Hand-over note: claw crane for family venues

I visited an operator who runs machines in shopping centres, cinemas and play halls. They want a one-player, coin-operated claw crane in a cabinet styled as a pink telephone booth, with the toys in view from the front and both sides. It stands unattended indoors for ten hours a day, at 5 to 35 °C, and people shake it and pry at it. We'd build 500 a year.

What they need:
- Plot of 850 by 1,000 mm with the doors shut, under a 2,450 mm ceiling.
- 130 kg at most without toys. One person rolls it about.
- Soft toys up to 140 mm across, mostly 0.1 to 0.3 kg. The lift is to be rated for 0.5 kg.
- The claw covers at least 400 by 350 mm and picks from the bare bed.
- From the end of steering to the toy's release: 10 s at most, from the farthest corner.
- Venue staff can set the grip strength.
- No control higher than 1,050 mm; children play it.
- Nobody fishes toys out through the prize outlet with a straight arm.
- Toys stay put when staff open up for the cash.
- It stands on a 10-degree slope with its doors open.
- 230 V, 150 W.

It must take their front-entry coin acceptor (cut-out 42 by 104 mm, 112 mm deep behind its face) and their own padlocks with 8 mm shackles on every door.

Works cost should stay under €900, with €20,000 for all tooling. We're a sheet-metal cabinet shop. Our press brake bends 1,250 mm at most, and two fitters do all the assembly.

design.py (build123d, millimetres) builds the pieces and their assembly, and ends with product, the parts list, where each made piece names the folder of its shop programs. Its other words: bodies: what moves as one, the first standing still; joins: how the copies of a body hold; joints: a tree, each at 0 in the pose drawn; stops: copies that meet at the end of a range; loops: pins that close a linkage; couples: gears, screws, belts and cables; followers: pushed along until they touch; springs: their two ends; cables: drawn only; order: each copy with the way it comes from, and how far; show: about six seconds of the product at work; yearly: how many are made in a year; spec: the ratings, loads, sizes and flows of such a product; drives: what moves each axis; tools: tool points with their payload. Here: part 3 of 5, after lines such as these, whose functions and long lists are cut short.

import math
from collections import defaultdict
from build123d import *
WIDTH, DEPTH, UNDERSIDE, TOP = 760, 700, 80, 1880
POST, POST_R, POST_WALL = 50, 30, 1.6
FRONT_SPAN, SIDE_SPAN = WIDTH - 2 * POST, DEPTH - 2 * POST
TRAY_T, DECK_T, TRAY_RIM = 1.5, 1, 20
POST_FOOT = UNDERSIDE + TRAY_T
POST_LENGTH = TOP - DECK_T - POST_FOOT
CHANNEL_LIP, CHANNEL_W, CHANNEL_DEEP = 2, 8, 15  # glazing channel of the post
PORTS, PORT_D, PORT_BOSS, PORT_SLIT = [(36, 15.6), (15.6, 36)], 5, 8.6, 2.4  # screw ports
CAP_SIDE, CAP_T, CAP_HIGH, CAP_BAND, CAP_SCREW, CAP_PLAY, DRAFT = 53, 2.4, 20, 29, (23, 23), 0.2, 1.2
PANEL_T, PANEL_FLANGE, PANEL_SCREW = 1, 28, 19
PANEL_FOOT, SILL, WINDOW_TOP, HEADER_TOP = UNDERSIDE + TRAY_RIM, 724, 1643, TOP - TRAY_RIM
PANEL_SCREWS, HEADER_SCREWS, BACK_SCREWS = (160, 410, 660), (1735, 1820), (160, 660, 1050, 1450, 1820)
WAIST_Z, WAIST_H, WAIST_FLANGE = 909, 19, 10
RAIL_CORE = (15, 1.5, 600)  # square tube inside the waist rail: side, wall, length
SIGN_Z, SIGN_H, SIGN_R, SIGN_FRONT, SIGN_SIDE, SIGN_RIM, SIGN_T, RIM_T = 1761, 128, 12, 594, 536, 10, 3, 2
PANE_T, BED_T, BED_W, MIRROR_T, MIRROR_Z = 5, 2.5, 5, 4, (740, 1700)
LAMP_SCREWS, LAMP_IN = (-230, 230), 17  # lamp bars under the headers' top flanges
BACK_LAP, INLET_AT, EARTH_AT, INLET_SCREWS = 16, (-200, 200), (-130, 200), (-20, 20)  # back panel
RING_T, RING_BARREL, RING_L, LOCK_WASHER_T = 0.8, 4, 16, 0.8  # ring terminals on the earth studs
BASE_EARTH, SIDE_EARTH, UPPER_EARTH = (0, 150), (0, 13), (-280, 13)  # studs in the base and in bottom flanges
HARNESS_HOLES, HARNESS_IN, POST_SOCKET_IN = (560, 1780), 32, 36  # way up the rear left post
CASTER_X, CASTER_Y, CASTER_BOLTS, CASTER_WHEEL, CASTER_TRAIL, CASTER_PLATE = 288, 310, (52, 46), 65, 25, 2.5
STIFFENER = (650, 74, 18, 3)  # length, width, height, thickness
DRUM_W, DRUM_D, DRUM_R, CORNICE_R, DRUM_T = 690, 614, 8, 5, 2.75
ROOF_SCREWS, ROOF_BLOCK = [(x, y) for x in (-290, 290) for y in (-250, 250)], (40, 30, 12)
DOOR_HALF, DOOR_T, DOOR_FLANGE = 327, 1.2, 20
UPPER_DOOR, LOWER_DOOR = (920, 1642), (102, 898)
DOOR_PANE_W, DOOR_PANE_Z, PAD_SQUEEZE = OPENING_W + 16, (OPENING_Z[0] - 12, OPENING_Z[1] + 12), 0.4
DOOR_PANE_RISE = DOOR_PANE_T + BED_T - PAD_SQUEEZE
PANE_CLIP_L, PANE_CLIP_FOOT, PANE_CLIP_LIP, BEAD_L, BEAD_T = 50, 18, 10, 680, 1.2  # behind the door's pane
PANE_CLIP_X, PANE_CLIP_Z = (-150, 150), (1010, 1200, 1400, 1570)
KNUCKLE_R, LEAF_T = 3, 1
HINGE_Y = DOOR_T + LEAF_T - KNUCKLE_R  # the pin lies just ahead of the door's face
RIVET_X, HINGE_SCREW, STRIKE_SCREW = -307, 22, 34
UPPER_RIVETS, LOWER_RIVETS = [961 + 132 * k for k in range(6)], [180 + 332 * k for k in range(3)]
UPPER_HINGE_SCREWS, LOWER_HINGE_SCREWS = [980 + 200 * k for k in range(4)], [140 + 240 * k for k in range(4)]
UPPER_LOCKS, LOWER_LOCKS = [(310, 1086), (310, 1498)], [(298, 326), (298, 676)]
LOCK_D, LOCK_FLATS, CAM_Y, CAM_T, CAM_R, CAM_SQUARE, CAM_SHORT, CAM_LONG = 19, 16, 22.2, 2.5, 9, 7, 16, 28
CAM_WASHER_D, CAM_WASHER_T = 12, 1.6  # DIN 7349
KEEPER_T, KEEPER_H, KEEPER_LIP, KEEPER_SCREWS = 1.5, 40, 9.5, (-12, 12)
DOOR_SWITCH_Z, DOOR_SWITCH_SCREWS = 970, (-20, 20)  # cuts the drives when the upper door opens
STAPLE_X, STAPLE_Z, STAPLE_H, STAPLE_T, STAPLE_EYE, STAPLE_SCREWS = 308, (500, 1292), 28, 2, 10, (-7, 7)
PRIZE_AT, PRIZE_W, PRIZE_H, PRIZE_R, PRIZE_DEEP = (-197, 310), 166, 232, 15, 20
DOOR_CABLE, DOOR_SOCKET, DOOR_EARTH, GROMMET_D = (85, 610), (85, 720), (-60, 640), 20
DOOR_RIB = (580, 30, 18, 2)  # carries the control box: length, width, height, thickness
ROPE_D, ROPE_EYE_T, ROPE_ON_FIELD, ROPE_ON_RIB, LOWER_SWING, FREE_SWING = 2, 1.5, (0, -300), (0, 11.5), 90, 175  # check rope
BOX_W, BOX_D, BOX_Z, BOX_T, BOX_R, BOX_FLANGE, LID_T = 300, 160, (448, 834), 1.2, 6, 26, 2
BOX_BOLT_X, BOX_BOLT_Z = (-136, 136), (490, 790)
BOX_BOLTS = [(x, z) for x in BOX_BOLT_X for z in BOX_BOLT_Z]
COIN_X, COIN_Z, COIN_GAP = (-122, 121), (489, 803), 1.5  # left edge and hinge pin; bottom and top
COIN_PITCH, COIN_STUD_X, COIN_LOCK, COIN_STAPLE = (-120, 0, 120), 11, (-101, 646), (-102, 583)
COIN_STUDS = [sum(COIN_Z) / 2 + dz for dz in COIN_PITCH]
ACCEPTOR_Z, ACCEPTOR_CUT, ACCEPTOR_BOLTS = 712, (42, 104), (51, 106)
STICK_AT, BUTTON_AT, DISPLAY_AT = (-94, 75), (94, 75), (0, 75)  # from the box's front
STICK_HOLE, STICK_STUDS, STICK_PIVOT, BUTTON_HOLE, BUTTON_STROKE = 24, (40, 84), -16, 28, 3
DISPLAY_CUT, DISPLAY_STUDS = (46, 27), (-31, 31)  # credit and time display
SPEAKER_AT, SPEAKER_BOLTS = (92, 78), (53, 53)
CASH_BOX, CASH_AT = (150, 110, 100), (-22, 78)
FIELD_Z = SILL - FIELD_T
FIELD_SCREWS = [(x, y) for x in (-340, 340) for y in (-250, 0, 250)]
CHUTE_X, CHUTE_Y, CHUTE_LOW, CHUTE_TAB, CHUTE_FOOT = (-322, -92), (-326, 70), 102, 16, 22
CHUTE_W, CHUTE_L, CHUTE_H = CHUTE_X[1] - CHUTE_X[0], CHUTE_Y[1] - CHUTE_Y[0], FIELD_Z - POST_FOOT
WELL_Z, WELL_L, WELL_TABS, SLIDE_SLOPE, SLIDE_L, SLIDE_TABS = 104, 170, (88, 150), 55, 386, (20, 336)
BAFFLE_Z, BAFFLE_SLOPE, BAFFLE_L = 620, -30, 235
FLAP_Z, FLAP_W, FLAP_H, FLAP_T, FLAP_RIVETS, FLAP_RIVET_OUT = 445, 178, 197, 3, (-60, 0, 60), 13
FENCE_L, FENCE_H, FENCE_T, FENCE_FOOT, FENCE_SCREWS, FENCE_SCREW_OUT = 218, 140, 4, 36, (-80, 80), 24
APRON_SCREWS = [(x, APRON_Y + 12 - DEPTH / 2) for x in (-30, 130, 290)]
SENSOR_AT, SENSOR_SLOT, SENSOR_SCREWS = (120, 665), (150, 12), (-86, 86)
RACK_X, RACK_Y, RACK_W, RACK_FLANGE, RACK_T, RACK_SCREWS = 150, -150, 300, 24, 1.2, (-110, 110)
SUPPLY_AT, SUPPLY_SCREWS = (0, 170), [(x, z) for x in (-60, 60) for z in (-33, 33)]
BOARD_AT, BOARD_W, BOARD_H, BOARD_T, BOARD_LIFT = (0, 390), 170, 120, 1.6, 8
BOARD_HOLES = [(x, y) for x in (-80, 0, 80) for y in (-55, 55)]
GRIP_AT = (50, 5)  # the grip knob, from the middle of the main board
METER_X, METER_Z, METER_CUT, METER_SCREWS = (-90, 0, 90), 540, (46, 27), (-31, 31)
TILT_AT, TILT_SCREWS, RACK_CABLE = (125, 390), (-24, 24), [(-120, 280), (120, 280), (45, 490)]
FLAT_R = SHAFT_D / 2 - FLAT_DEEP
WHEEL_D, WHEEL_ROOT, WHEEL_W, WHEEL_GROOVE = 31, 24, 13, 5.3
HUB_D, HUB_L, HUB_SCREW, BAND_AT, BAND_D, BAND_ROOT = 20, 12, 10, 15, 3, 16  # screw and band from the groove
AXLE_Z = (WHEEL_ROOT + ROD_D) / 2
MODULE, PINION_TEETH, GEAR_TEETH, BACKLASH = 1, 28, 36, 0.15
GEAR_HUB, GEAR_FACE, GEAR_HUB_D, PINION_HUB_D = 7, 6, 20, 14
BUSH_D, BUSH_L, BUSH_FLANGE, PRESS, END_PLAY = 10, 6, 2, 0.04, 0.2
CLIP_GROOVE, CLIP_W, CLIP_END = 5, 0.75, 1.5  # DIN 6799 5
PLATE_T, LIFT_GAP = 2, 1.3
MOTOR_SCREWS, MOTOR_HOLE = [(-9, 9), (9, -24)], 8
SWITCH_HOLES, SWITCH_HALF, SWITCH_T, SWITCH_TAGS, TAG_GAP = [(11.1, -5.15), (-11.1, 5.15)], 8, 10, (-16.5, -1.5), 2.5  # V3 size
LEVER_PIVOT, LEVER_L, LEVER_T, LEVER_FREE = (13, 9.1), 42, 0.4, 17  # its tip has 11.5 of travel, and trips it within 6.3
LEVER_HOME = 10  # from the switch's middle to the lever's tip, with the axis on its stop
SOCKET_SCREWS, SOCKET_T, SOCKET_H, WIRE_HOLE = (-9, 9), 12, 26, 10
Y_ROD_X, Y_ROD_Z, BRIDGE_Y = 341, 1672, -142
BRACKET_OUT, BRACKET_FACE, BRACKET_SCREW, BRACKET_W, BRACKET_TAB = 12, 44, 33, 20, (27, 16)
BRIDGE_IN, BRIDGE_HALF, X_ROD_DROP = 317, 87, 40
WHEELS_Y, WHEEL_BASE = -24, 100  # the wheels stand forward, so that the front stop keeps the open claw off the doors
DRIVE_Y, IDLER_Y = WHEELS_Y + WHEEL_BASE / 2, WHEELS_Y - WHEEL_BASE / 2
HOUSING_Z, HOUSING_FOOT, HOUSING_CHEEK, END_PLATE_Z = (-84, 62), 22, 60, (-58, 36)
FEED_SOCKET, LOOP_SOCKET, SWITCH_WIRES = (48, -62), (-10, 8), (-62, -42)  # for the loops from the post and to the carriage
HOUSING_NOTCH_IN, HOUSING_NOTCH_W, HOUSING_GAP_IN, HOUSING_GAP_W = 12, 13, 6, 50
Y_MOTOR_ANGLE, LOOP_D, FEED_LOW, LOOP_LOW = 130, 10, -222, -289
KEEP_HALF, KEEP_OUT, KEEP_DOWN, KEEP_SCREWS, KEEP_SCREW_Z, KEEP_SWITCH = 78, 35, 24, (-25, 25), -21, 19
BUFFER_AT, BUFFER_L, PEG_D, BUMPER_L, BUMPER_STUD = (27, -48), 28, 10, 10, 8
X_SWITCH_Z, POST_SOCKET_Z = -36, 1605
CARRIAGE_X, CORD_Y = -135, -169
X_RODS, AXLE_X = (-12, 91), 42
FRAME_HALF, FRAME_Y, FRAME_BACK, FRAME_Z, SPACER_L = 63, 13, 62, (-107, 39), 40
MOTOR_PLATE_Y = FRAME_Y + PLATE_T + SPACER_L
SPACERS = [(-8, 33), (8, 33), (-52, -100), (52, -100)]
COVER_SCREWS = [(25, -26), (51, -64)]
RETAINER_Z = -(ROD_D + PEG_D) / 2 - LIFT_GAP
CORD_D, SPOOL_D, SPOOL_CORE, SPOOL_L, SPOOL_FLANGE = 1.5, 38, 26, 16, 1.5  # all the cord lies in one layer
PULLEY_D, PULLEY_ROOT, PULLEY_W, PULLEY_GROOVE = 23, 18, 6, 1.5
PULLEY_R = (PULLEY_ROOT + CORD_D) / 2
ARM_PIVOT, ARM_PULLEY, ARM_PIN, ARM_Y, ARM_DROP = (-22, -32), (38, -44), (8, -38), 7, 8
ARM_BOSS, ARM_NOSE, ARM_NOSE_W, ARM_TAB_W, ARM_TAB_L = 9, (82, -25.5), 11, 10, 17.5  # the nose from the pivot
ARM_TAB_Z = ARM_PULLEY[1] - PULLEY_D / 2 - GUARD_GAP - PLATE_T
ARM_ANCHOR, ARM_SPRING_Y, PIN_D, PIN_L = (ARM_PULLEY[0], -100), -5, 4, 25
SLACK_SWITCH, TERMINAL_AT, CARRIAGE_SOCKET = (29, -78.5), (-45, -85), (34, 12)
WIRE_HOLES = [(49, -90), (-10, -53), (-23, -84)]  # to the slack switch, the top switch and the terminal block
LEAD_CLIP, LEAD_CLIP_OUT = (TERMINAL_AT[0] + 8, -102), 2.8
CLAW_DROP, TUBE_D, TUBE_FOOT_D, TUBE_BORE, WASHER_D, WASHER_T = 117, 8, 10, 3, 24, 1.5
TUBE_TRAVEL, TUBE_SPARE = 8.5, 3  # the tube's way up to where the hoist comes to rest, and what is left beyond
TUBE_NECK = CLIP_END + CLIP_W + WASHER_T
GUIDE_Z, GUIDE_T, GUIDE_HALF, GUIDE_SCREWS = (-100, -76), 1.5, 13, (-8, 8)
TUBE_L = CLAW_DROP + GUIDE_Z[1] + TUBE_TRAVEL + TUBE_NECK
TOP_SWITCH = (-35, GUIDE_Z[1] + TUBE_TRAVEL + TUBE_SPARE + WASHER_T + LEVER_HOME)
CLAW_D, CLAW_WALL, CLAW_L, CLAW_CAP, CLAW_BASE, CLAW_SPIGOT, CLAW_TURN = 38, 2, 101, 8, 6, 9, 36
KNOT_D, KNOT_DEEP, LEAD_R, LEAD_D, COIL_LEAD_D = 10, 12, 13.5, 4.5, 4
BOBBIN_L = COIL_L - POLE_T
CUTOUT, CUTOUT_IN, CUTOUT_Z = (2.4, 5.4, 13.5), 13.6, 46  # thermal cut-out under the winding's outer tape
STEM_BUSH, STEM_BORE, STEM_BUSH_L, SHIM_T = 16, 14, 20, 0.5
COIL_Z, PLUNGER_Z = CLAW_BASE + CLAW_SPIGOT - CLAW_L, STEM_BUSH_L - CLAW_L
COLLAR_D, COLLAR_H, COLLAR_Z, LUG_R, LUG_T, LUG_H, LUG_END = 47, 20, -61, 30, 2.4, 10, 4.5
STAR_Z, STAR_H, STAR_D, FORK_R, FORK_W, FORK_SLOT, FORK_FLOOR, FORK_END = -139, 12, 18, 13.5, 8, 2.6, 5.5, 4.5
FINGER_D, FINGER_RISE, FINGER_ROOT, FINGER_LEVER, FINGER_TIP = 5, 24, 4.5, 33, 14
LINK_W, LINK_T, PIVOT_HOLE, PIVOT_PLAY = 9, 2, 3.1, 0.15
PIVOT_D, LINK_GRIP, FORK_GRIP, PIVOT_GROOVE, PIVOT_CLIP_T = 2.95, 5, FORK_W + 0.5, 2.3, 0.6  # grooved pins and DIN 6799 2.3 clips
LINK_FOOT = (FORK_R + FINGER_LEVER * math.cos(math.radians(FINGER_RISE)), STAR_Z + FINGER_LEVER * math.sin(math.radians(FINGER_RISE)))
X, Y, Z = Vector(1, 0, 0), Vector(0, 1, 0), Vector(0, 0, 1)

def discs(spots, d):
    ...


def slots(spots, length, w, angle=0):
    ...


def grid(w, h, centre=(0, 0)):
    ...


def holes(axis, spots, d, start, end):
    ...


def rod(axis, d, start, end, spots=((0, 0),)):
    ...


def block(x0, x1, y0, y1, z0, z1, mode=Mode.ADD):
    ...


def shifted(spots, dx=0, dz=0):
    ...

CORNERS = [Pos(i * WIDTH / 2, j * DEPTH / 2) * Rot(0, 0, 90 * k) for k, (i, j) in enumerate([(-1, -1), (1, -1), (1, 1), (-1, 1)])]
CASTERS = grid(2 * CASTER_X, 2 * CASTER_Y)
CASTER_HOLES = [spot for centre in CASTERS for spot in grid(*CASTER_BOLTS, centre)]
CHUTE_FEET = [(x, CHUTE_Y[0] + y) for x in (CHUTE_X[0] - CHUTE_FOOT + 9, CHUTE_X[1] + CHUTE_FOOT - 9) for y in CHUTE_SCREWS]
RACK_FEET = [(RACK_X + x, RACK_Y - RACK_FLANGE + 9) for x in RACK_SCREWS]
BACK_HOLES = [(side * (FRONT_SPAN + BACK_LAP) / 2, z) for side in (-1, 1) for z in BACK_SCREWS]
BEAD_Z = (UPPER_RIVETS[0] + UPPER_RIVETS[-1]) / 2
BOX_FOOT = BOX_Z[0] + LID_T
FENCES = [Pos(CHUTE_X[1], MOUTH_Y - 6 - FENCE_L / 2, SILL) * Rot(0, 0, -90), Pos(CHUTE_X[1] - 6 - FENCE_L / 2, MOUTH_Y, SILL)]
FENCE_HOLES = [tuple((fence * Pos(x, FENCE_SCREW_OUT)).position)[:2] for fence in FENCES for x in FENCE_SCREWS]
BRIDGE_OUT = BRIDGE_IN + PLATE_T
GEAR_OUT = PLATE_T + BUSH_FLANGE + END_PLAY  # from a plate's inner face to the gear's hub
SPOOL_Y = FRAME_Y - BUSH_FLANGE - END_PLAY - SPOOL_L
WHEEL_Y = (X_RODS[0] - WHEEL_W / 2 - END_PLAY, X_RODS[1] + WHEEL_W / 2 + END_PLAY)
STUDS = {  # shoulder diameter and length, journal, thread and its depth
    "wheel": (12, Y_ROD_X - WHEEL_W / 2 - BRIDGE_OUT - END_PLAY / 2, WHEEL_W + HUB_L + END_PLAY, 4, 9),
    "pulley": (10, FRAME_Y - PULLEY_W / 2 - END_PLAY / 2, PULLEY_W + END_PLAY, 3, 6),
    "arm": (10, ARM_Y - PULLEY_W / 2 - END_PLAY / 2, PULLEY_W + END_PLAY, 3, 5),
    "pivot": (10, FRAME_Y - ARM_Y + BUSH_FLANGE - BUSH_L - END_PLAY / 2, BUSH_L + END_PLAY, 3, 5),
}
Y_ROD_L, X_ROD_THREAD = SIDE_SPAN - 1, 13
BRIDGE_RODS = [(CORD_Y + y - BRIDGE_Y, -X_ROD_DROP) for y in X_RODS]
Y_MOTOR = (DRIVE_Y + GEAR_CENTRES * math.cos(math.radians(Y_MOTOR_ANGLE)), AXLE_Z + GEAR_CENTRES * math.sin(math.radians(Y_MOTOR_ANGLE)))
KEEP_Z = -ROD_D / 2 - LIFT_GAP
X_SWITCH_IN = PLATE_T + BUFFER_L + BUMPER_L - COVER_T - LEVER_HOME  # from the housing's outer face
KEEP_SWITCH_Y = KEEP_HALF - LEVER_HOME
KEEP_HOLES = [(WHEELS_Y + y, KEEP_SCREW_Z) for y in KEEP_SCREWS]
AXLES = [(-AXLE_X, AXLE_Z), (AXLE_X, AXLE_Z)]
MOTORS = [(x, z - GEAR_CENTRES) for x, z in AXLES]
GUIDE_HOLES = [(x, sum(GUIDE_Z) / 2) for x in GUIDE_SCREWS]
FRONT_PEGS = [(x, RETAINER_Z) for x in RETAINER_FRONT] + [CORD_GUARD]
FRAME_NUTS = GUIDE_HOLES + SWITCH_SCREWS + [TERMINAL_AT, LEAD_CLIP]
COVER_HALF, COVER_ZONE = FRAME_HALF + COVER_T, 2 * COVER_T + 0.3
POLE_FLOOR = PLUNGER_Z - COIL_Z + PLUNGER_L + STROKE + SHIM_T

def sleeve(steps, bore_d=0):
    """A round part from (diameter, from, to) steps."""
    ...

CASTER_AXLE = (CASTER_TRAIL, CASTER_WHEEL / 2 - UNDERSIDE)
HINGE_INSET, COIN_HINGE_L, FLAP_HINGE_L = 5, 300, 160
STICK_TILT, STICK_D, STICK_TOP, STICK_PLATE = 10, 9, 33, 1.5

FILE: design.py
def ring_terminal(t):
    """Its eye lies on z = 0, and its barrel points to +x."""
    with BuildPart() as part:
        rod("Z", 8, 0, t)
        block(0, 8, -1.5, 1.5, 0, t)
        rod("X", RING_BARREL, 7, RING_L, [(0, RING_BARREL / 2)])
        holes("Z", [(0, 0)], 4.3, 0, t)
    return part.part


def spring_anchor():
    neck = FRAME_Y + PLATE_T - ARM_SPRING_Y
    return sleeve([(PIN_D + PRESS, 0, PLATE_T), (PIN_D, 0, neck - 1), (2.8, neck - 1, neck + 1), (PIN_D, neck + 1, PIN_L)])


def lead_clip():
    """A P-clip: its tab lies on z = 0, and its loop runs along y."""
    loop = [(TERMINAL_AT[0] - LEAD_CLIP[0], LEAD_CLIP_OUT)]
    with BuildPart() as part:
        block(loop[0][0], 4, -3, 3, 0, 1.2)
        rod("Y", 2 * LEAD_CLIP_OUT, -3, 3, loop)
        holes("Y", loop, 3.2, -3, 3)
        holes("Z", [(0, 0)], 3.2, 0, 1.2)
    return part.part


def drive_band():
    r = (BAND_ROOT + BAND_D) / 2
    with BuildPart() as part:
        sweep(Plane((0, r, 0), z_dir=X) * discs([(0, 0)], BAND_D), slots([(0, 0)], WHEEL_BASE + 2 * r, 2 * r).wire())
    return part.part


# ---------------------------------------------------------------- Layout, in the order of assembly
PLACES, BODIES, JOINS, JOINTS = defaultdict(list), defaultdict(list, cabinet=[]), [], []


def at(point, z_dir=Z, x_dir=None):
    return Plane(origin=point, x_dir=x_dir, z_dir=z_dir).location


class Bench:
    """A sub-assembly. It places pieces in its own frame, names the copies, and records the steps that build it."""

    def __init__(self, name, frame=Location(), body="cabinet", steps=None):
        self.name, self.frame, self.body, self.steps = name, frame, body, [] if steps is None else steps

    def on(self, frame=Location(), body=None):
        """The same bench, seen from another frame or working on another body."""
        return Bench(self.name, self.frame * frame, body or self.body, self.steps)

    def point(self, *p):
        return [round(v, 3) for v in (self.frame * Pos(*p)).position]

    def way(self, v):
        return [round(c, 5) for c in (self.frame * Pos(v)).position - self.frame.position]

    def place(self, piece, where=Location(), body=None):
        PLACES[piece].append(self.frame * where)
        BODIES[body or self.body].append(copy := f"{piece}-{len(PLACES[piece])}")
        return copy

    def step(self, copies, way=None, travel=0, path=()):
        motion = {"path": [self.way(Vector(p)) for p in path]} if path else {"from": self.way(way), "travel": travel} if way else {}
        self.steps.append({"put": list(copies), **motion})

    def put(self, piece, where=Location(), way=None, travel=0, body=None, path=()):
        self.step([copy := self.place(piece, where, body)], way, travel, path)
        return copy

    def fit(self, piece, points, way, travel=30, body=None, aside=None):
        """Screws, nuts and the like: each stands on its point and comes in along its own axis, if need be from aside."""
        self.step(copies := [self.place(piece, at(p, way), body) for p in points], way, travel, [way * travel, aside] if aside else ())
        return copies

    def press(self, piece, points, way, into, back=False):
        """Bushes, pins and clinch parts; those with a head on the far side come in backward."""
        self.step(copies := [self.place(piece, at(p, way)) for p in points], -way if back else way, 15)
        join(copies, into, "press")

    def take(self, bench, way=None, travel=0, path=()):
        self.steps.append({"group": bench.name, "steps": bench.steps})
        self.step(["@" + bench.name], way, travel, path)

    def joint(self, name, kind, point, axis, moves=None, **words):
        JOINTS.append({"name": name, "type": kind, "on": self.body, "moves": moves or name, "at": self.point(*point),
                       "axis": self.way(axis), **words})
        return name


def join(copies, other, how):
    JOINS.extend([copy, other, how] for copy in ([copies] if isinstance(copies, str) else copies))


def on_x(x, spots):
    return [(x, *p) for p in spots]


def on_y(y, spots):
    return [(p[0], y, p[1]) for p in spots]


def on_z(z, spots):
    return [(*p, z) for p in spots]


FRONT, RIGHT, BACK, LEFT = [Rot(0, 0, 90 * k) * Pos(0, -half) for k, half in enumerate((DEPTH / 2, WIDTH / 2) * 2)]
STOPS, COUPLES, FOLLOWERS, LOOPS = [], [], [], []
main = Bench("cabinet")


def flange_screws(face, span, heights):
    for side in (-1, 1):
        face.fit("Panel screw", [(side * (span / 2 - PANEL_T), PANEL_SCREW, z) for z in heights], X * -side, 14, aside=Y * 25)


def hinge(bench, name, where, body, way, travel=0, path=()):
    leaves = [bench.place(f"{name} hinge", where), bench.place(f"{name} hinge leaf", where, body)]
    bench.step(leaves, way, travel, path)
    return leaves


# The screws of gantry and claw that have no lock nut carry a nylon patch, which isn't drawn
def set_on(bench, piece, where, way, travel, screw_z):
    """A hub goes on its shaft, and its set screw comes down on the flat. Acetal hubs take the longer screw."""
    copy, length = bench.put(piece, where, way, travel), 4 if piece in ("Pinion", "Shaft collar") else 8
    bench.on(where).fit(f"Set screw M3x{length}", [(FLAT_R + length, 0, screw_z)], X, 14)
    return copy


def tyre_on(bench, wheel_copy, where, body=None):
    bench.steps.append({"put": [copy := bench.place("Tyre", where, body)], "in_place": "wound"})  # stretched over the flange
    join(copy, wheel_copy, "clamp")
    return copy


def earth_stud(bench, sheet, foot, out, thickness, ways):
    """A stud, a lock washer that bites through the paint, ring terminals and a nut. Gives the last leg of the wire to each."""
    bench.press("Stud M4", [foot], out, sheet, back=True)
    bench.fit("Lock washer", [top := Vector(foot) + out * thickness], out, 15)
    top, legs = top + out * LOCK_WASHER_T, []
    for way in ways:
        bench.put("Ring terminal", where := at(top, out, way), out, 15)
        legs.append([Vector(bench.on(where).point(RING_L + reach, 0, RING_BARREL / 2)) for reach in (16, 0)])
        top += out * RING_T
    bench.fit("Nut M4", [top], out, 15)
    return legs


def clip(bench, where, z):
    bench.on(where).put("E-clip", Pos(0, 0, z + 0.025), -X, 9)


def microswitch(bench, name, centre, length, button, side, striker, tip=None, nuts=False):
    """A switch, its two screws, and the joint of its lever. The screws come from the side given. tip: how high a pressed lever stands."""
    switch = bench.on(at(centre, length.cross(button), length))
    angle = math.degrees(math.asin((tip - LEVER_PIVOT[1] - LEVER_T / 2) / LEVER_L)) if tip else LEVER_FREE
    copies = [switch.place("Microswitch"), switch.place("Microswitch lever", Pos(*LEVER_PIVOT) * Rot(0, 0, -angle), name)]
    bench.step(copies, side, 12)
    bench.fit("Screw M3x16", heads := [Vector(centre) + length * u + button * v + side * (SWITCH_T / 2) for u, v in SWITCH_HOLES], side, 18)
    if nuts:
        bench.fit("Lock nut M3", [head - side * (SWITCH_T + PLATE_T) for head in heads], -side, 8)
    switch.joint(name, "hinge", (*LEVER_PIVOT, 0), Z, range=[angle - LEVER_FREE, angle])
    FOLLOWERS.append({"joint": name, "between": [copies[1], striker], "toward": -1})


def socket_on(bench, where, nuts=False):
    bench.on(where).put("Socket", way=Z, travel=30)
    bench.on(where).fit("Screw M3x8" if nuts else "Small tapping screw", [(x, 0, 2) for x in SOCKET_SCREWS], Z)
    if nuts:
        bench.on(where).fit("Lock nut M3", [(x, 0, -PLATE_T) for x in SOCKET_SCREWS], -Z, 8)


def gearmotor(bench, name, where, flat):
    """A motor behind its plate, its two screws, and its pinion. flat: where the shaft's flat looks, in degrees."""
    motor = bench.on(where)
    parts = [motor.place("Gearmotor"), motor.place("Gearmotor shaft", Rot(0, 0, flat), name)]
    motor.step(parts, -Z, 20)
    motor.fit("Screw M3x6", on_z(PLATE_T, MOTOR_SCREWS), Z, 10)
    motor.joint(name, "hinge", (0, 0, 0), Z)
    return parts, set_on(motor.on(body=name), "Pinion", Rot(0, 0, flat) * Pos(0, 0, GEAR_OUT), Z, 16, GEAR_HUB / 2)


# Base, posts and casters
base = main.put("Base tray", Pos(0, 0, UNDERSIDE))
for y in (-CASTER_Y, CASTER_Y):
    stiffener = main.put("Stiffener", Pos(0, y, POST_FOOT), Z, 30)
    join(stiffener, base, "weld")  # spot welds
    main.press("Clinch nut M6", on_z(POST_FOOT + STIFFENER[3], [p for p in CASTER_HOLES if p[1] * y > 0]), Z, stiffener)
to_back, to_door, to_right, to_left = earth_stud(main, base, (*BASE_EARTH, UNDERSIDE), Z, TRAY_T, [Y, -Y, X, -X])
for corner, piece in zip(CORNERS, ("Hinge post", "Lock post", "Rear post", "Harness post")):
    foot = main.on(corner * Pos(0, 0, UNDERSIDE))
    foot.put(piece, Pos(0, 0, TRAY_T), Z, 30)
    foot.fit("Post screw", on_z(0, PORTS), -Z, 40)
    foot.put("Corner cap", way=-Z, travel=30)
    foot.fit("Panel screw", on_z(-CAP_T, [CAP_SCREW]), -Z, 14)
    foot.put("Corner trim", Pos(0, 0, TRAY_T), Z, POST_LENGTH + 10)
for k, (x, y) in enumerate(CASTERS, 1):
    caster, swivel, tyre = main.on(Pos(x, y, UNDERSIDE)), f"caster {k} swivel", f"caster {k} wheel"
    fork = caster.on(Rot(0, 0, 180 * (y < 0)), swivel)
    axle = at((CASTER_AXLE[0], 0, CASTER_AXLE[1]), Y)
    caster.step([caster.place("Caster plate"), fork.place("Caster fork"), fork.place("Caster hub", axle, tyre),
                 fork.place("Caster tread", axle, tyre)], -Z, 20)
    caster.fit("Screw M6x12", on_z(-CASTER_PLATE, grid(*CASTER_BOLTS)), -Z, 85)
    caster.joint(swivel, "hinge", (0, 0, -8), Z)
    fork.joint(tyre, "hinge", axle.position, Y, holds_by=[f"Caster fork-{k}", f"Caster tread-{k}"])
main.fit("Grommet", on_x(0.2 - POST_WALL - FRONT_SPAN / 2, [(DEPTH / 2 - HARNESS_IN, z) for z in HARNESS_HOLES]), X)
front = main.on(FRONT)
for name, door, heights in (("Upper", UPPER_DOOR, UPPER_HINGE_SCREWS), ("Lower", LOWER_DOOR, LOWER_HINGE_SCREWS)):
    hinge(front, name, Pos(-DOOR_HALF, HINGE_Y, door[0] + HINGE_INSET), f"{name.lower()} door", -Y, 50)
    front.fit("Panel screw", [(LEAF_T - FRONT_SPAN / 2, HINGE_SCREW, z) for z in heights], X, 14)

# Chute, with its flap and prize sensor
chute = Bench("chute", Pos(CHUTE_X[0], CHUTE_Y[0], POST_FOOT))
walls = [chute.put("Chute front")]
ramps = [chute.put("Chute floor", Pos(CHUTE_W / 2, 2 * PANEL_T, WELL_Z - POST_FOOT), Y, 420),
         chute.put("Baffle", Pos(CHUTE_W / 2, 2.5, BAFFLE_Z - POST_FOOT) * Rot(BAFFLE_SLOPE, 0, 0), Y, 420)]
walls.append(chute.put("Chute back", way=Y, travel=420))
join(walls[0], walls[1], "weld")  # spot welds, as on the ramps
for wall in walls:
    join(ramps, wall, "weld")
flap = chute.on(Pos(PRIZE_AT[0] - CHUTE_X[0], PANEL_T, FLAP_Z - POST_FOOT))
hinge(flap, "Flap", at((-FLAP_HINGE_L / 2, KNUCKLE_R, 0), X, Z), "prize flap", None, path=[(0, 12, 0), (0, 0, -100), (0, -60, 0)])
flap.fit("Rivet 4x2", [(x, -PANEL_T, FLAP_RIVET_OUT) for x in FLAP_RIVETS], -Y)
flap.put("Prize flap", at((0, 0, 0), -Y, X), -Y, 30, "prize flap")
flap.fit("Screw M4x10", [(x, -FLAP_T, -FLAP_RIVET_OUT) for x in FLAP_RIVETS], -Y, body="prize flap")
flap.fit("Lock nut M4", [(x, LEAF_T, -FLAP_RIVET_OUT) for x in FLAP_RIVETS], Y, 240, "prize flap", aside=Z * 400)
flap.joint("prize flap", "hinge", (0, KNUCKLE_R, 0), X, range=[0, 108], holds_by="hand")  # up to the baffle
sensor = chute.on(at((CHUTE_W, SENSOR_AT[0], SENSOR_AT[1] - POST_FOOT), X, Y))
sensor.press("Stud M3", [(x, 0, -PANEL_T) for x in SENSOR_SCREWS], Z, walls[1], back=True)
sensor.put("Prize sensor", way=Z, travel=20)
sensor.fit("Nut M3", [(x, 0, 1.5) for x in SENSOR_SCREWS], Z)
main.take(chute, Z, 1900)
for side in (CHUTE_FEET[:2], CHUTE_FEET[2:]):
    main.fit("Panel screw", on_z(POST_FOOT + PANEL_T, side), Z)

# Electrics
rack = Bench("electrics", Pos(RACK_X, RACK_Y, POST_FOOT))
panel = rack.put("Electrics panel")
rack.press("Standoff", on_y(RACK_T, shifted(BOARD_HOLES, *BOARD_AT)), -Y, panel, back=True)
board = rack.on(at((BOARD_AT[0], RACK_T - BOARD_LIFT, BOARD_AT[1]), -Y, X))
board.put("Main board", way=Z, travel=30)
join(board.put("Grip knob", Pos(*GRIP_AT, BOARD_T), Z, 30), "Main board-1", "glue")  # soldered
board.fit("Screw M3x6", on_z(BOARD_T, BOARD_HOLES), Z)
supply = rack.on(at((SUPPLY_AT[0], 0, SUPPLY_AT[1]), -Y, X))
supply.put("Power supply", way=Z, travel=30)
supply.fit("Screw M3x6", on_z(-RACK_T, SUPPLY_SCREWS), -Z)
for piece, x in zip(("Meter", "Meter", "Voltmeter"), METER_X):
    rack.put(piece, at((x, 0, METER_Z), -Y, X), -Y, 60)
    rack.fit("Small tapping screw", [(x + dx, -1.5, METER_Z) for dx in METER_SCREWS], -Y)
rack.put("Tilt switch", at((TILT_AT[0], 0, TILT_AT[1]), -Y, Z), -Y, 30)
rack.fit("Small tapping screw", on_y(-1.5, shifted([(0, dz) for dz in TILT_SCREWS], *TILT_AT)), -Y)
rack.fit("Grommet", on_y(0, RACK_CABLE), Y)
main.take(rack, Z, 1900)
main.fit("Panel screw", on_z(POST_FOOT + RACK_T, RACK_FEET), Z)

# Side panels, playfield and waist rail
side_earth, beds, PANE_IN = [], [], CHANNEL_LIP + CHANNEL_W / 2

for name, side, ways in (("right panel", RIGHT, [X]), ("left panel", LEFT, [-X, X])):
    wall = Bench(name, side)
    sheet = wall.put("Side panel", Pos(0, 0, PANEL_FOOT))
    side_earth += earth_stud(wall, sheet, (*SIDE_EARTH, PANEL_FOOT), Z, PANEL_T, ways)
    beds.append(wall.put("Glass bed", Pos(0, PANE_IN, SILL), Z, 10))
    join(beds[-1], sheet, "glue")  # self-adhesive, as all the rubber strips are
    main.on(side).take(wall, -Y, 80)
    flange_screws(main.on(side), SIDE_SPAN, PANEL_SCREWS)
main.put("Playfield", Pos(0, 0, FIELD_Z), Z, 1200)
main.fit("Panel screw", on_z(FIELD_Z - PANEL_T, FIELD_SCREWS) + on_z(FIELD_Z - RACK_T, RACK_FEET), -Z, 14)
waist = Bench("waist rail", FRONT)
sheet = waist.put("Waist rail", Pos(0, 0, WAIST_Z - WAIST_H / 2))
join(waist.put("Rail core", Pos(0, PANEL_T + RAIL_CORE[0] / 2, WAIST_Z), Y, 30), sheet, "weld")  # stitch welds along the flanges
join(waist.put("Apron", Pos(0, 0, SILL), Y, 30), sheet, "weld")  # its flange lies between the rail's and the core
front.take(waist, path=[Y * 55, Z * 1200])
flange_screws(front, FRONT_SPAN, [WAIST_Z])
main.fit("Panel screw", on_z(SILL + PANEL_T, APRON_SCREWS), Z)
main.fit("Screw M4x20", [(*ROPE_ON_FIELD, SILL)], Z)
main.put("Rope eye", field_eye := at((*ROPE_ON_FIELD, FIELD_Z), -Z, (-1, -1.2, 0)), -Z, 20)
main.fit("Lock nut M4", [(*ROPE_ON_FIELD, FIELD_Z - ROPE_EYE_T)], -Z)
for fence in FENCES:
    main.put("Fence", fence, Z, 30)
main.fit("Long panel screw", on_z(SILL + FENCE_T, FENCE_HOLES), Z)
socket_on(main, at((POST_SOCKET_IN - WIDTH / 2, SIDE_SPAN / 2, POST_SOCKET_Z), -Y, X))
for _, z in UPPER_LOCKS + LOWER_LOCKS:
    front.put("Keeper", Pos(FRONT_SPAN / 2, 0, z), -Y, 60)
    front.fit("Panel screw", [(FRONT_SPAN / 2 - KEEPER_T, STRIKE_SCREW, z + dz) for dz in KEEPER_SCREWS], -X, 14)
for z in STAPLE_Z:
    front.put("Staple", Pos(FRONT_SPAN / 2, 0, z), -Y, 60)
    front.fit("Panel screw", [(FRONT_SPAN / 2 - STAPLE_T, STRIKE_SCREW, z + dz) for dz in STAPLE_SCREWS], -X, 14)
front.put("Door switch", at((FRONT_SPAN / 2, STRIKE_SCREW, DOOR_SWITCH_Z), -X, Z), -X, 30)
front.fit("Small tapping screw", [(FRONT_SPAN / 2 - 1.5, STRIKE_SCREW, DOOR_SWITCH_Z + dz) for dz in DOOR_SWITCH_SCREWS], -X)

# Claw
CARRIAGE = Pos(CARRIAGE_X, CORD_Y, Y_ROD_Z - X_ROD_DROP)
claw = Bench("claw", CARRIAGE * Pos(0, 0, -CLAW_DROP) * Rot(0, 0, CLAW_TURN), "claw")
claw.put("Claw tube", Pos(0, 0, CLAW_BASE - CLAW_L))
claw.put("Link collar", Pos(0, 0, COLLAR_Z), Z, 70)
claw.fit("Set screw M4x5", [(-CLAW_D / 2 - 5, 0, COLLAR_Z)], -X)
claw.press("Stem bush", [(0, 0, -CLAW_L)], Z, claw.put("Claw base", Pos(0, 0, -CLAW_L), -Z, 20), back=True)
plunger = claw.on(body="plunger")
plunger.put("Plunger", Pos(0, 0, PLUNGER_Z), Z, 140)
coil = Bench("coil", claw.frame * Pos(0, 0, COIL_Z), "claw")
bobbin = coil.put("Coil bobbin")
coil.steps.append({"put": [winding := coil.place("Coil winding")], "in_place": "wound"})
join(winding, bobbin, "linked")
join(coil.put("Thermal cut-out", Pos(CUTOUT_IN, 0, CUTOUT_Z), X, 10), winding, "glue")  # taped and varnished with the winding
coil.put("Guide sleeve", way=Z, travel=70)
pole = coil.put("Pole piece", way=Z, travel=25)
coil.press("Lead sleeve", [(LEAD_R, 0, BOBBIN_L)], Z, pole)
join(coil.put("Pole shim", Pos(0, 0, POLE_FLOOR - SHIM_T), -Z, 70), pole, "glue")  # keeps the plunger from sticking when the coil is off
claw.take(coil, Z, 100)
claw.press("Lead bush", [(LEAD_R, 0, 0)], Z, claw.put("Claw cap", Rot(180, 0, 0), Z, 20))
for side in (-1, 1):
    claw.fit("Screw M3x6", [(0, side * CLAW_D / 2, z) for z in (-CLAW_CAP - CLAW_SPIGOT / 2, COIL_Z - CLAW_SPIGOT / 2)], Y * side)
plunger.put("Finger hub", Pos(0, 0, STAR_Z), -Z, 20)
plunger.fit("Screw M4x20", [(0, 0, STAR_Z - STAR_H / 2)], -Z)
LINK_Y = LUG_T / 2 + PIVOT_PLAY


def pinned(bench, piece, head, grip):
    bench.fit(piece, [head], Y, grip + 6)
    bench.put("Pivot clip", at(head - Y * (grip + 0.025), -Y, -X), X, 8)


for k in (1, 2, 3):
    turn, finger, link = Rot(0, 0, 120 * (k - 1)), f"finger {k}", f"link {k}"
    arm, top, foot = claw.on(turn), Vector(LUG_R, LINK_Y, COLLAR_Z), Vector(LINK_FOOT[0], LINK_Y, LINK_FOOT[1])
    arm.put("Finger", Pos(FORK_R, 0, STAR_Z) * Rot(90, 0, 0) * Rot(0, 0, FINGER_RISE), X, 30, finger)
    pinned(plunger.on(turn), "Finger pin", Vector(FORK_R, FORK_GRIP / 2, STAR_Z), FORK_GRIP)
    arm.put("Link", at(top, Y, foot - top), Y, 10, link)
    for pin, body in ((top, "claw"), (foot, finger)):
        pinned(arm.on(body=body), "Link pin", pin + Y * (LINK_T + PIVOT_PLAY), LINK_GRIP)
    plunger.on(turn).joint(finger, "hinge", (FORK_R, 0, STAR_Z), Y)
    arm.joint(link, "hinge", top, Y)
    LOOPS.append({"between": [link, finger], "at": arm.point(*foot), "axis": arm.way(Y)})

# Carriage: the hoist's fittings on the frame, then the axles and the motor plate
carriage = Bench("carriage", CARRIAGE, "carriage")
frame = carriage.put("Carriage frame")
BEHIND = FRAME_Y + PLATE_T
carriage.press("Bush", on_y(FRAME_Y, AXLES), -Y, frame)
join(carriage.put("Spring anchor", at((ARM_ANCHOR[0], BEHIND, ARM_ANCHOR[1]), -Y), Y, PIN_L + 5), frame, "press")
carriage.press("Clinch nut M3", on_y(BEHIND, FRAME_NUTS), Y, frame)
for side in (-1, 1):
    carriage.press("Clinch nut M3", on_x(side * (FRAME_HALF - PLATE_T), COVER_SCREWS), X * -side, frame)
socket_on(carriage, at((-FRAME_HALF, *CARRIAGE_SOCKET), -X, -Y), nuts=True)
carriage.fit("Small grommet", on_y(FRAME_Y, WIRE_HOLES), Y)
carriage.put("Tube guide", way=-Y, travel=20)
carriage.fit("Screw M3x6", on_y(FRAME_Y - GUIDE_T, GUIDE_HOLES), -Y)
tube = carriage.on(Pos(0, 0, -CLAW_DROP), "stop tube")
tube.put("Stop tube", way=-Z, travel=50)
top_washer = tube.put("Stop washer", Pos(0, 0, TUBE_L - TUBE_NECK), Z, 10)
clip(tube, Location(), TUBE_L - CLIP_END - CLIP_W)
tube.put("Tube spring", Pos(0, 0, TUBE_NECK), -Z, 25, "carriage")
tube.put("Stop washer", Pos(0, 0, TUBE_NECK - WASHER_T), -Z, 10)
clip(tube, Location(), CLIP_END)


def stud_on(bench, piece, kind, where, screw_name, thickness=PLATE_T):
    """A stud, screwed on from behind its plate. Gives the height of its clip groove."""
    bench.on(where).put(piece, way=Z, travel=10)
    bench.on(where).fit(screw_name, [(0, 0, -thickness)], -Z, 45 if kind == "wheel" else 14)
    return STUDS[kind][1] + STUDS[kind][2]


def pulley_on(bench, piece, kind, spot, y, name):
    where = at((spot[0], y, spot[1]), -Y, -Z)
    groove = stud_on(bench, piece, kind, where, "Screw M3x6")
    bench.put("Pulley", where * Pos(0, 0, y - PULLEY_W / 2), -Y, 15, name)
    clip(bench, where, groove)
    bench.joint(name, "hinge", (spot[0], 0, spot[1]), Y)


pulley_on(carriage, "Pulley stud", "pulley", (PULLEY_R, AXLE_Z), FRAME_Y, "top pulley")
pivot = at((ARM_PIVOT[0], FRAME_Y, ARM_PIVOT[1]), -Y, X)
pivot_groove = stud_on(carriage, "Pivot stud", "pivot", pivot, "Screw M3x6")
stud_on(carriage, "Arm stud", "arm", at((ARM_PIN[0], FRAME_Y, ARM_PIN[1]), -Y, X), "Screw M3x6")
slack = Bench("slack arm", CARRIAGE, "slack arm")
slack_arm = slack.put("Slack arm", at((ARM_PIVOT[0], ARM_Y + PLATE_T, ARM_PIVOT[1]), -Y, X))
slack.press("Bush", on_y(ARM_Y, [ARM_PIVOT]), -Y, slack_arm)
pulley_on(slack, "Arm stud", "arm", ARM_PULLEY, ARM_Y, "arm pulley")
carriage.take(slack, -Y, 20)
clip(carriage, pivot, pivot_groove)
SWITCH_Y = FRAME_Y - SWITCH_T / 2
microswitch(carriage, "top switch", (TOP_SWITCH[0], SWITCH_Y, TOP_SWITCH[1]), -X, -Z, -Y, top_washer, LEVER_HOME + TUBE_SPARE)
microswitch(carriage, "slack switch", (SLACK_SWITCH[0], SWITCH_Y, SLACK_SWITCH[1]), -X, Z, -Y, slack_arm, ARM_PIVOT[1] + ARM_NOSE[1] - SLACK_SWITCH[1])
SPRING_ENDS = [(ARM_ANCHOR[0], ARM_SPRING_Y, z) for z in (ARM_ANCHOR[1] + PIN_D / 2, ARM_TAB_Z)]
carriage.put("Arm spring", Pos(SPRING_ENDS[0]), -Y, 20)
carriage.put("Terminal block", at((TERMINAL_AT[0], FRAME_Y, TERMINAL_AT[1]), -Y, X), -Y, 20)
carriage.fit("Screw M3x16", on_y(FRAME_Y - SWITCH_T, [TERMINAL_AT]), -Y)
carriage.put("Lead clip", at((LEAD_CLIP[0], FRAME_Y, LEAD_CLIP[1]), -Y, X), -Y, 20)
carriage.fit("Screw M3x6", on_y(FRAME_Y - 1.2, [LEAD_CLIP]), -Y)
carriage.fit("Front retainer", on_y(FRAME_Y, FRONT_PEGS), -Y)
carriage.fit("Screw M4x10", on_y(BEHIND, FRONT_PEGS), Y)
carriage.fit("Spacer", on_y(BEHIND, SPACERS), Y)
carriage.fit("Screw M3x6", on_y(FRAME_Y, SPACERS), -Y)
axle, winch = [carriage.on(Pos(x, 0, z), body) for (x, z), body in zip(AXLES, ("carriage axle", "spool"))]
along = lambda y, way=Y: at((0, y, 0), way, Z)
axle.put("Drive axle", along(0), Y, 90)
winch.put("Spool shaft", along(0), Y, 90)
set_on(axle, "Shaft collar", along(MOTOR_PLATE_Y - 10 - END_PLAY), Y, 60, 4)
plate = Bench("motor plate", CARRIAGE, "carriage")
PLATE_BACK = MOTOR_PLATE_Y + PLATE_T
plate.press("Bush", on_y(PLATE_BACK, AXLES), Y, plate.put("Motor plate", Pos(0, MOTOR_PLATE_Y)))
plate.fit("Rear retainer", [(0, PLATE_BACK, RETAINER_Z)], Y)
plate.fit("Screw M4x10", [(0, MOTOR_PLATE_Y, RETAINER_Z)], -Y)
(x_motor, x_pinion), (z_motor, z_pinion) = [gearmotor(plate, name, at((x, MOTOR_PLATE_Y, z), Y, -X), 180 / PINION_TEETH - 90)
                                            for name, (x, z) in zip(("carriage motor", "hoist motor"), MOTORS)]
carriage.take(plate, Y, 80)
carriage.fit("Screw M3x6", on_y(PLATE_BACK, SPACERS), Y)
x_gear, z_gear = [set_on(shaft_, "Gear", along(MOTOR_PLATE_Y + GEAR_OUT), Y, 50, GEAR_HUB / 2) for shaft_ in (axle, winch)]
x_wheels = [set_on(axle, "Drive wheel", along(y, Y * way), Y * -way, 30, HUB_SCREW) for y, way in zip(X_RODS, (1, -1))]
x_tyres = [tyre_on(axle, copy, along(y)) for copy, y in zip(x_wheels, X_RODS)]
set_on(winch, "Spool", along(SPOOL_Y), -Y, 40, SPOOL_L / 2)
set_on(winch, "Shaft collar", along(X_RODS[1] - WHEEL_W / 2 - 8 - END_PLAY), Y, 30, 4)
for name, y, groove, way, rail in zip(("front idler", "rear idler"), X_RODS, (WHEEL_Y[0] - CLIP_W, WHEEL_Y[1]), (-Y, Y), ("X rod-1", "X rod-2")):
    idler = winch.put("Idler wheel", along(y), way, 20, name)
    clip(winch, along(0), groove)
    carriage.joint(name, "hinge", (AXLE_X, y, AXLE_Z), Y)
    COUPLES.append({"follows": name, "drive": "carriage", "between": [idler, rail], "friction": True})
for piece, way, spot in zip(("Front cover", "Rear cover"), (-Y, Y), COVER_SCREWS):
    carriage.put(piece, way=way, travel=80)
    for side in (-1, 1):
        carriage.fit("Screw M3x6", [(side * COVER_HALF, *spot)], X * side)

# Bridge
BRIDGE = Pos(0, BRIDGE_Y, Y_ROD_Z)
bridge = Bench("bridge", BRIDGE, "bridge")
housing = bridge.put("Motor housing", Pos(-BRIDGE_OUT, 0))
y_motor, y_pinion = gearmotor(bridge, "bridge motor", at((-BRIDGE_IN, *Y_MOTOR), -X, Z), 90 - (Y_MOTOR_ANGLE + 180 + 10.5 * 360 / PINION_TEETH))
microswitch(bridge, "left switch", (X_SWITCH_IN - BRIDGE_OUT, BRIDGE_HALF - PLATE_T - SWITCH_T / 2, X_SWITCH_Z), Z, X, -Y, "Rear cover-1", nuts=True)
bridge.fit("Small grommet", on_x(-BRIDGE_OUT, [SWITCH_WIRES]), X)
for spot in (FEED_SOCKET, LOOP_SOCKET):
    socket_on(bridge, at((-BRIDGE_IN, *spot), X, Y), nuts=True)
bridge.fit("Loop grommet", [(HOUSING_NOTCH_IN - BRIDGE_OUT, FEED_SOCKET[0], HOUSING_Z[0] + PLATE_T)], -Z)
cross = bridge.on(Pos(0, DRIVE_Y, AXLE_Z), "cross shaft")
for side, ends in ((-1, housing), (1, "End plate-1")):
    out = X * side
    if side > 0:
        bridge.take(carriage, X, 540)
        bridge.put("End plate", Pos(BRIDGE_IN, 0), X, 30)
    else:
        bridge.fit("X rod", on_x(-BRIDGE_IN, BRIDGE_RODS), X, 70)
    bridge.fit("Screw M5x12", on_x(side * BRIDGE_OUT, BRIDGE_RODS), out)
    bridge.press("Bush", [(side * BRIDGE_OUT, DRIVE_Y, AXLE_Z)], out, ends)
    bridge.press("Clinch nut M4", on_x(side * BRIDGE_IN, KEEP_HOLES), -out, ends)
    if side < 0:
        bridge.fit("Buffer", [(-BRIDGE_IN, *BUFFER_AT)], X)
    where = at((side * (BRIDGE_IN - BUFFER_L * (side < 0)), *BUFFER_AT), -out)
    bridge.step([bridge.place("Bumper stud", where), bridge.place("Bumper", where)], -out, 20)
    bridge.fit("Screw M4x10" if side < 0 else "Lock nut M4", [(side * BRIDGE_OUT, *BUFFER_AT)], out)
cross.put("Cross shaft", at((0, 0, 0), X, Z), X, 720)
y_gear = set_on(cross, "Gear", at((-BRIDGE_IN - GEAR_OUT, 0, 0), -X, Z), -X, 50, GEAR_HUB / 2)
set_on(cross, "Shaft collar", at((BRIDGE_IN + GEAR_OUT, 0, 0), X, Z), X, 50, 4)
y_wheels, y_tyres = [], []
for side, name in ((-1, "left idler"), (1, "right idler")):
    out = X * side
    y_wheels.append(set_on(cross, "Drive wheel", at((side * Y_ROD_X, 0, 0), out, Z), out, 30, HUB_SCREW))
    y_tyres.append(tyre_on(cross, y_wheels[-1], at((side * Y_ROD_X, 0, 0), out)))
    where = at((side * BRIDGE_OUT, IDLER_Y, AXLE_Z), out, -Z)
    groove = stud_on(bridge, "Wheel stud", "wheel", where, "Screw M4x10")
    idler = bridge.put("Band wheel", where * Pos(0, 0, Y_ROD_X - BRIDGE_OUT), out, 35, name)
    tyre_on(bridge, idler, where * Pos(0, 0, Y_ROD_X - BRIDGE_OUT), name)
    clip(bridge, where, groove)
    band = bridge.place("Drive band", at((side * (Y_ROD_X + BAND_AT), WHEELS_Y, AXLE_Z), X, Y))
    bridge.steps.append({"put": [band], "in_place": "wound"})  # stretched over the two hubs
    bridge.joint(name, "hinge", (side * Y_ROD_X, IDLER_Y, AXLE_Z), X)
    COUPLES.append({"follows": name, "drive": "cross shaft", "between": [y_wheels[-1], idler], "belt": band})

# The gantry goes into the cabinet
for name, x in (("left rod", -Y_ROD_X), ("right rod", Y_ROD_X)):
    rail = Bench(name, Pos(x, 0, Y_ROD_Z))
    rail.put("Y rod", at((0, -Y_ROD_L / 2, 0), Y))
    ends = [Rot(0, 0, turn) * Pos(0, -SIDE_SPAN / 2) for turn in (0, 180)]
    for end in ends:
        rail.on(end).put("Rod bracket", Rot(0, 180 * ((x < 0) == (end is ends[0])), 0), -Y, 20)  # its tab points outward
    main.take(rail, Z, 260)
    for end in ends:
        main.on(rail.frame * end).fit("Panel screw", [(0, PLATE_T, z) for z in (-BRACKET_SCREW, BRACKET_SCREW)], Y, 40,
                                      aside=X * (-40 if (x > 0) == (end is ends[0]) else 40))
main.take(bridge, Z, 400)
keep = Bench("switch bracket", BRIDGE * Pos(0, WHEELS_Y), "bridge")
keep.put("Switch bracket", Pos(-BRIDGE_OUT, 0, KEEP_Z))
for name, side, striker in (("front switch", -1, "Rod bracket-1"), ("rear switch", 1, "Rod bracket-2")):
    microswitch(keep, name, (-BRIDGE_OUT - KEEP_SWITCH, side * KEEP_SWITCH_Y, KEEP_Z - PLATE_T - SWITCH_T / 2), X, Y * side, -Z, striker, nuts=True)
main.take(keep, path=[(0, 210, 0), (0, 0, -30), (90, 0, 0)])
seated = main.on(BRIDGE, "bridge")
seated.put("Lift bracket", Pos(BRIDGE_OUT, WHEELS_Y, KEEP_Z) * Rot(0, 0, 180), path=[(8, 0, 0), (0, 0, -160), (-90, 0, 0)])
for side in (-1, 1):
    seated.fit("Screw M4x6", on_x(side * (BRIDGE_OUT + PLATE_T), KEEP_HOLES), X * side)
main.take(claw, path=[(0, 0, -150), (0, -350, 0)])

# Windows, headers, deck and roof
for name, side, bed in zip(("right window", "left window"), (RIGHT, LEFT), beds):
    window = Bench(name, side * Pos(0, PANE_IN, SILL + BED_T))
    join(glass := window.put("Side pane", Pos(0, -PANE_T / 2)), bed, "rests")
    for way in (-1, 1):
        join(window.put("Gasket", Pos(way * (SIDE_SPAN / 2 + CHANNEL_DEEP), 0) * Rot(0, 0, 90 + 90 * way), X * way, 20), glass, "clamp")
    main.take(window, Z, 1200)
for name, kind, face, span in (("front", "Front", FRONT, FRONT_SPAN), ("right", "Side", RIGHT, SIDE_SPAN), ("left", "Side", LEFT, SIDE_SPAN)):
    head = Bench(f"{name} header", face)
    sheet = head.put(f"{kind} header", Pos(0, 0, WINDOW_TOP))
    join(head.put(f"{kind} sign", at((0, PANEL_T, SIGN_Z), Y, X), Y, 40), sheet, "glue")  # elastic adhesive, as on the rims
    join(head.put(f"{kind} sign rim", at((0, 0, SIGN_Z), -Y, X), -Y, 10), sheet, "glue")
    if kind == "Side":
        join(head.put("Glass bed", at((0, PANEL_T, WINDOW_TOP + BED_W / 2), Y, X), Y, 10), sheet, "glue")
    lamp = head.on(at((0, LAMP_IN, HEADER_TOP - PANEL_T), -Z, X))
    lamp.put("Lamp bar", way=Z, travel=20)
    lamp.fit("Small tapping screw", [(x, 0, 1.5) for x in LAMP_SCREWS], Z, 10)
    main.on(face).take(head, -Y, 50)
    flange_screws(main.on(face), span, HEADER_SCREWS)
main.put("Top deck", Pos(0, 0, TOP) * Rot(180, 0, 0), Z, 40)
for corner in CORNERS:
    top = main.on(corner * Location((0, 0, TOP), (1, 1, 0), 180))
    top.fit("Post screw", on_z(0, PORTS), -Z, 40)
    top.put("Corner cap", way=-Z, travel=30)
    top.fit("Panel screw", on_z(-CAP_T, [CAP_SCREW]), -Z, 14)
roof = Bench("roof", Pos(0, 0, TOP))
drum = roof.put("Roof drum")
roof.step(blocks := [roof.place("Roof block", Pos(x, y, DRUM_T)) for x, y in ROOF_SCREWS], Z, 260)
join(blocks, drum, "glue")  # solvent cement
tape = roof.put("Roof tape", way=Z, travel=120)
join([drum, roof.put("Roof dome", way=Z, travel=120)], tape, "glue")
main.take(roof, Z, 30)
main.fit("Long panel screw", on_z(TOP - DECK_T, ROOF_SCREWS), -Z, 400)


# Doors and control box
def locks(door, spots):
    for k, (x, z) in enumerate(spots, 1):
        lock, name = door.on(at((x, 0, z), -Y, X)), f"{door.body} lock {k}"
        lock.step([lock.place("Lock barrel"), lock.place("Lock plug", body=name)], Z, 30)
        lock.put("Lock nut", at((0, 0, -DOOR_T), -Z, X), -Z, 30)
        lock.joint(name, "hinge", (0, 0, 0), Z, range=[0, 90], holds_by=[BODIES[name][0], f"Lock barrel-{len(PLACES['Lock barrel'])}"])


def cams(door, spots, piece, way=X, aside=X * -345):
    """The cams go on when the door hangs. Gives the locks' setting at which it opens."""
    for k, (x, z) in enumerate(spots, 1):
        lock = door.on(body=f"{door.body} lock {k}")
        lock.put(piece, at((x, CAM_Y, z), Y, way), path=[Y * 10, aside])
        lock.fit("Cam washer", [(x, CAM_Y + CAM_T, z)], Y, 10, aside=aside)
        lock.fit("Screw M4x10", [(x, CAM_Y + CAM_T + CAM_WASHER_T, z)], Y, 12, aside=aside)
    return {f"{door.body} lock {k + 1}": 90 for k in range(len(spots))}


box = Bench("control box", FRONT * Pos(0, -BOX_D), "lower door")
shell = box.put("Control box", Pos(0, 0, BOX_FOOT))
join(box.put("Coin strike", Pos(0, 0, COIN_STAPLE[1]), path=[(0, 40, 0), (0, 0, 280)]), shell, "weld")  # spot welds
box.press("Clinch nut M6", on_y(BOX_D - BOX_T, BOX_BOLTS), -Y, shell)
floor, desk = box.on(Pos(0, 0, BOX_Z[0])), box.on(Pos(0, 0, BOX_Z[1]))
lids = [floor.put("Control floor", way=-Z, travel=20), desk.put("Control top", Pos(0, 0, -LID_T), Z, 20)]
join(lids, shell, "weld")  # TIG seams, ground flush
display_studs = shifted([(dx, 0) for dx in DISPLAY_STUDS], *DISPLAY_AT)
fixed_studs, door_studs = [[(COIN_X[1] + side * COIN_STUD_X, z) for z in COIN_STUDS] for side in (1, -1)]
floor.press("Stud M3", on_z(0, grid(*SPEAKER_BOLTS, SPEAKER_AT)), Z, lids[0], back=True)
desk.press("Stud M4", on_z(0, grid(*STICK_STUDS, STICK_AT)), -Z, lids[1], back=True)
desk.press("Stud M3", on_z(0, display_studs), -Z, lids[1], back=True)
box.press("Stud M3", on_y(0, fixed_studs), Y, shell, back=True)
floor.put("Speaker", Pos(*SPEAKER_AT, LID_T), path=[(0, 0, 60), (-60, 0, 0), (0, 140, 0)])
floor.fit("Nut M3", on_z(LID_T + 1.5, grid(*SPEAKER_BOLTS, SPEAKER_AT)), Z, 10)
stick = desk.on(Pos(*STICK_AT, -LID_T))
stick.step([stick.place("Joystick base"), stick.place("Joystick lever", body="joystick")], path=[(0, 0, -60), (0, 160, 0)])
stick.fit("Nut M4", on_z(-STICK_PLATE, grid(*STICK_STUDS)), -Z, 14)
join(stick.put("Dust washer", Pos(0, 0, LID_T), Z, 50), lids[1], "rests")
stick.put("Joystick knob", Pos(0, 0, STICK_TOP), Z, 20, "joystick")
stick.joint("joystick", "ball", (0, 0, STICK_PIVOT), Z, range={"tilt": [-STICK_TILT, STICK_TILT], "lean": [-STICK_TILT, STICK_TILT],
                                                               "turn": [-180, 180]}, holds_by="hand")
button = desk.on(Pos(*BUTTON_AT))
button.step([button.place("Button"), button.place("Button plunger", body="button")], Z, 60)
button.fit("Button nut", [(0, 0, -LID_T)], -Z, 50)
button.joint("button", "slide", (0, 0, 0), -Z, range=[0, BUTTON_STROKE], holds_by="hand")
desk.put("Display", at((*DISPLAY_AT, -LID_T), -Z, X), -Z, 30)
desk.fit("Nut M3", on_z(-LID_T - 1.5, display_studs), -Z, 50)
hinge(box, "Coin", Pos(COIN_X[1], HINGE_Y, COIN_STUDS[1] - COIN_HINGE_L / 2), "coin door", None, path=[(0, 14, 0), (-60, 0, 0), (0, -60, 0)])
box.fit("Nut M3", on_y(BOX_T + LEAF_T, fixed_studs), Y, 10, aside=X * -60)
join(floor.put("Cash box", Pos(*CASH_AT, LID_T), path=[(0, 0, 45), (0, -160, 0)]), lids[0], "rests")
coin = Bench("coin door", box.frame, "coin door")
coin.press("Stud M3", on_y(0, door_studs), Y, coin.put("Coin door", Pos(0, 0, COIN_Z[0])), back=True)
coin.put("Coin acceptor", at((0, 0, ACCEPTOR_Z), -Y, X), -Y, 130)
coin.fit("Screw M3x8", on_y(-3, grid(*ACCEPTOR_BOLTS, (0, ACCEPTOR_Z))), -Y)
coin.fit("Nut M3", on_y(DOOR_T, grid(*ACCEPTOR_BOLTS, (0, ACCEPTOR_Z))), Y)
locks(coin, [COIN_LOCK])
box.take(coin, -Y, 140)
box.fit("Nut M3", on_y(DOOR_T + LEAF_T, door_studs), Y, 10, "coin door")
box.joint("coin door", "hinge", (COIN_X[1], HINGE_Y, COIN_STUDS[1]), Z, range=[0, FREE_SWING], holds_by="hand",
          after=cams(box.on(body="coin door"), [COIN_LOCK], "Short cam", -X, X * 25))

lower, upper = Bench("lower door", FRONT, "lower door"), Bench("upper door", FRONT, "upper door")
sheet = lower.put("Lower door", Pos(0, 0, LOWER_DOOR[0]))
for z in BOX_BOLT_Z:
    join(lower.put("Door rib", at((0, DOOR_T, z), Y, X), Y, 30), sheet, "weld")  # spot welds
join(lower.put("Prize sleeve", Pos(PRIZE_AT[0], 0, PRIZE_AT[1]), Y, 30), sheet, "weld")  # tacks on the inside
rope_foot = Vector(ROPE_ON_RIB[0], DOOR_T + ROPE_ON_RIB[1], BOX_BOLT_Z[0] + DOOR_RIB[1] / 2)
lower.put("Rope eye", door_eye := at(rope_foot, Z, (-1.2, 1, 0)), Z, 20)
lower.fit("Screw M4x10", [rope_foot + Z * ROPE_EYE_T], Z)
lower.fit("Lock nut M4", [rope_foot - Z * DOOR_RIB[3]], -Z, 10, aside=Y * 30)
lower_earth, = earth_stud(lower, sheet, (DOOR_EARTH[0], 0, DOOR_EARTH[1]), Y, DOOR_T, [-X])
lower.fit("Grommet", on_y(0, [DOOR_CABLE]), Y)
join(lower.put("Prize rim", at((PRIZE_AT[0], 0, PRIZE_AT[1]), -Y, X), -Y, 10), sheet, "glue")
socket_on(lower, at((DOOR_SOCKET[0], 0, DOOR_SOCKET[1]), -Y, X))
lower.take(box, -Y, 30)
lower.fit("Screw M6x12", on_y(DOOR_T + DOOR_RIB[3], BOX_BOLTS), Y)
locks(lower, LOWER_LOCKS)


def pane_edge(x, z, out):
    """The frame of a clip at the pane's edge, with the thickness of a pad between them."""
    return at(Vector(x, DOOR_T, z) + out * BED_T, Y, out.cross(Y))


# Welded clips hold three edges of the pane. It slides in from the hinge's side, which the bead then closes.
sheet = upper.put("Upper door", Pos(0, 0, UPPER_DOOR[0]))

edges = [upper.on(pane_edge(x, z, out)) for z, out in zip(DOOR_PANE_Z, (-Z, Z)) for x in PANE_CLIP_X]
edges += [upper.on(pane_edge(DOOR_PANE_W / 2, z, X)) for z in PANE_CLIP_Z]
join(pane_clips := [edge.put("Pane clip", way=Z, travel=30) for edge in edges], sheet, "weld")  # spot welds
upper_earth, = earth_stud(upper, sheet, (*UPPER_EARTH, UPPER_DOOR[0]), Z, DOOR_T, [X])
locks(upper, UPPER_LOCKS)  # before the pane, for the spanner's sake
for edge, holder in zip(edges[:len(PANE_CLIP_X)], pane_clips):  # the pane stands on the two lower ones
    join(edge.put("Clip pad", at((0, 0, BED_W / 2), -Y, X), -Y, 30), holder, "glue")
join(upper.put("Door pane", Pos(0, DOOR_T, DOOR_PANE_Z[0]), -X, 650), sheet, "glue")  # sealed with silicone, which isn't drawn
under_lip = Pos(0, 1.5 + BED_W / 2 - PANE_CLIP_LIP, DOOR_PANE_RISE - BED_T)
for edge, holder in zip(edges, pane_clips):
    join(edge.put("Clip pad", under_lip, -Y, 15), holder, "glue")
bead = Bench("pane bead", FRONT * pane_edge(-DOOR_PANE_W / 2, BEAD_Z, -X), "upper door")
holder = bead.put("Pane bead", Pos(0, 0, LEAF_T))
join(bead.put("Glass bed", under_lip, -Z, 10), holder, "glue")
for door, spots, piece, rivets, rivet_name, swing in ((lower, LOWER_LOCKS, "Long cam", LOWER_RIVETS, "Rivet 4x2.2", LOWER_SWING),
                                                      (upper, UPPER_LOCKS, "Short cam", UPPER_RIVETS, "Rivet 4x3.4", FREE_SWING)):
    main.take(door, -Y, 60)
    hung = front.on(body=door.body)
    if door is upper:
        hung.take(bead, path=[Y * 40, X * 450, Z * -60])
    hung.fit(rivet_name, [(RIVET_X, 0, z) for z in rivets], -Y)
    front.joint(door.body, "hinge", (-DOOR_HALF, HINGE_Y, rivets[0]), -Z, range=[0, swing], holds_by="hand", after=cams(hung, spots, piece))

# The back wall closes the cabinet
back = Bench("back wall", BACK * Pos(0, -PANEL_T))
back_panel = back.put("Back panel", Pos(0, 0, PANEL_FOOT))
join(back.put("Mirror ledge", Pos(0, PANEL_T, MIRROR_Z[0]), Y, 40), back_panel, "weld")  # spot welds
inlet_earth, onward_earth = earth_stud(back, back_panel, (EARTH_AT[0], 0, EARTH_AT[1]), Y, PANEL_T, [-Z, X])
join(back.put("Mirror", Pos(0, PANEL_T, MIRROR_Z[0]), Y, 40), back_panel, "glue")
back.put("Mains inlet", at((INLET_AT[0], 0, INLET_AT[1]), -Y, X), -Y, 40)
back.fit("Small tapping screw", [(INLET_AT[0] + dx, -1.5, INLET_AT[1]) for dx in INLET_SCREWS], -Y)
main.take(back, Y, 60)
main.on(back.frame).fit("Security screw", on_y(0, BACK_HOLES), -Y)
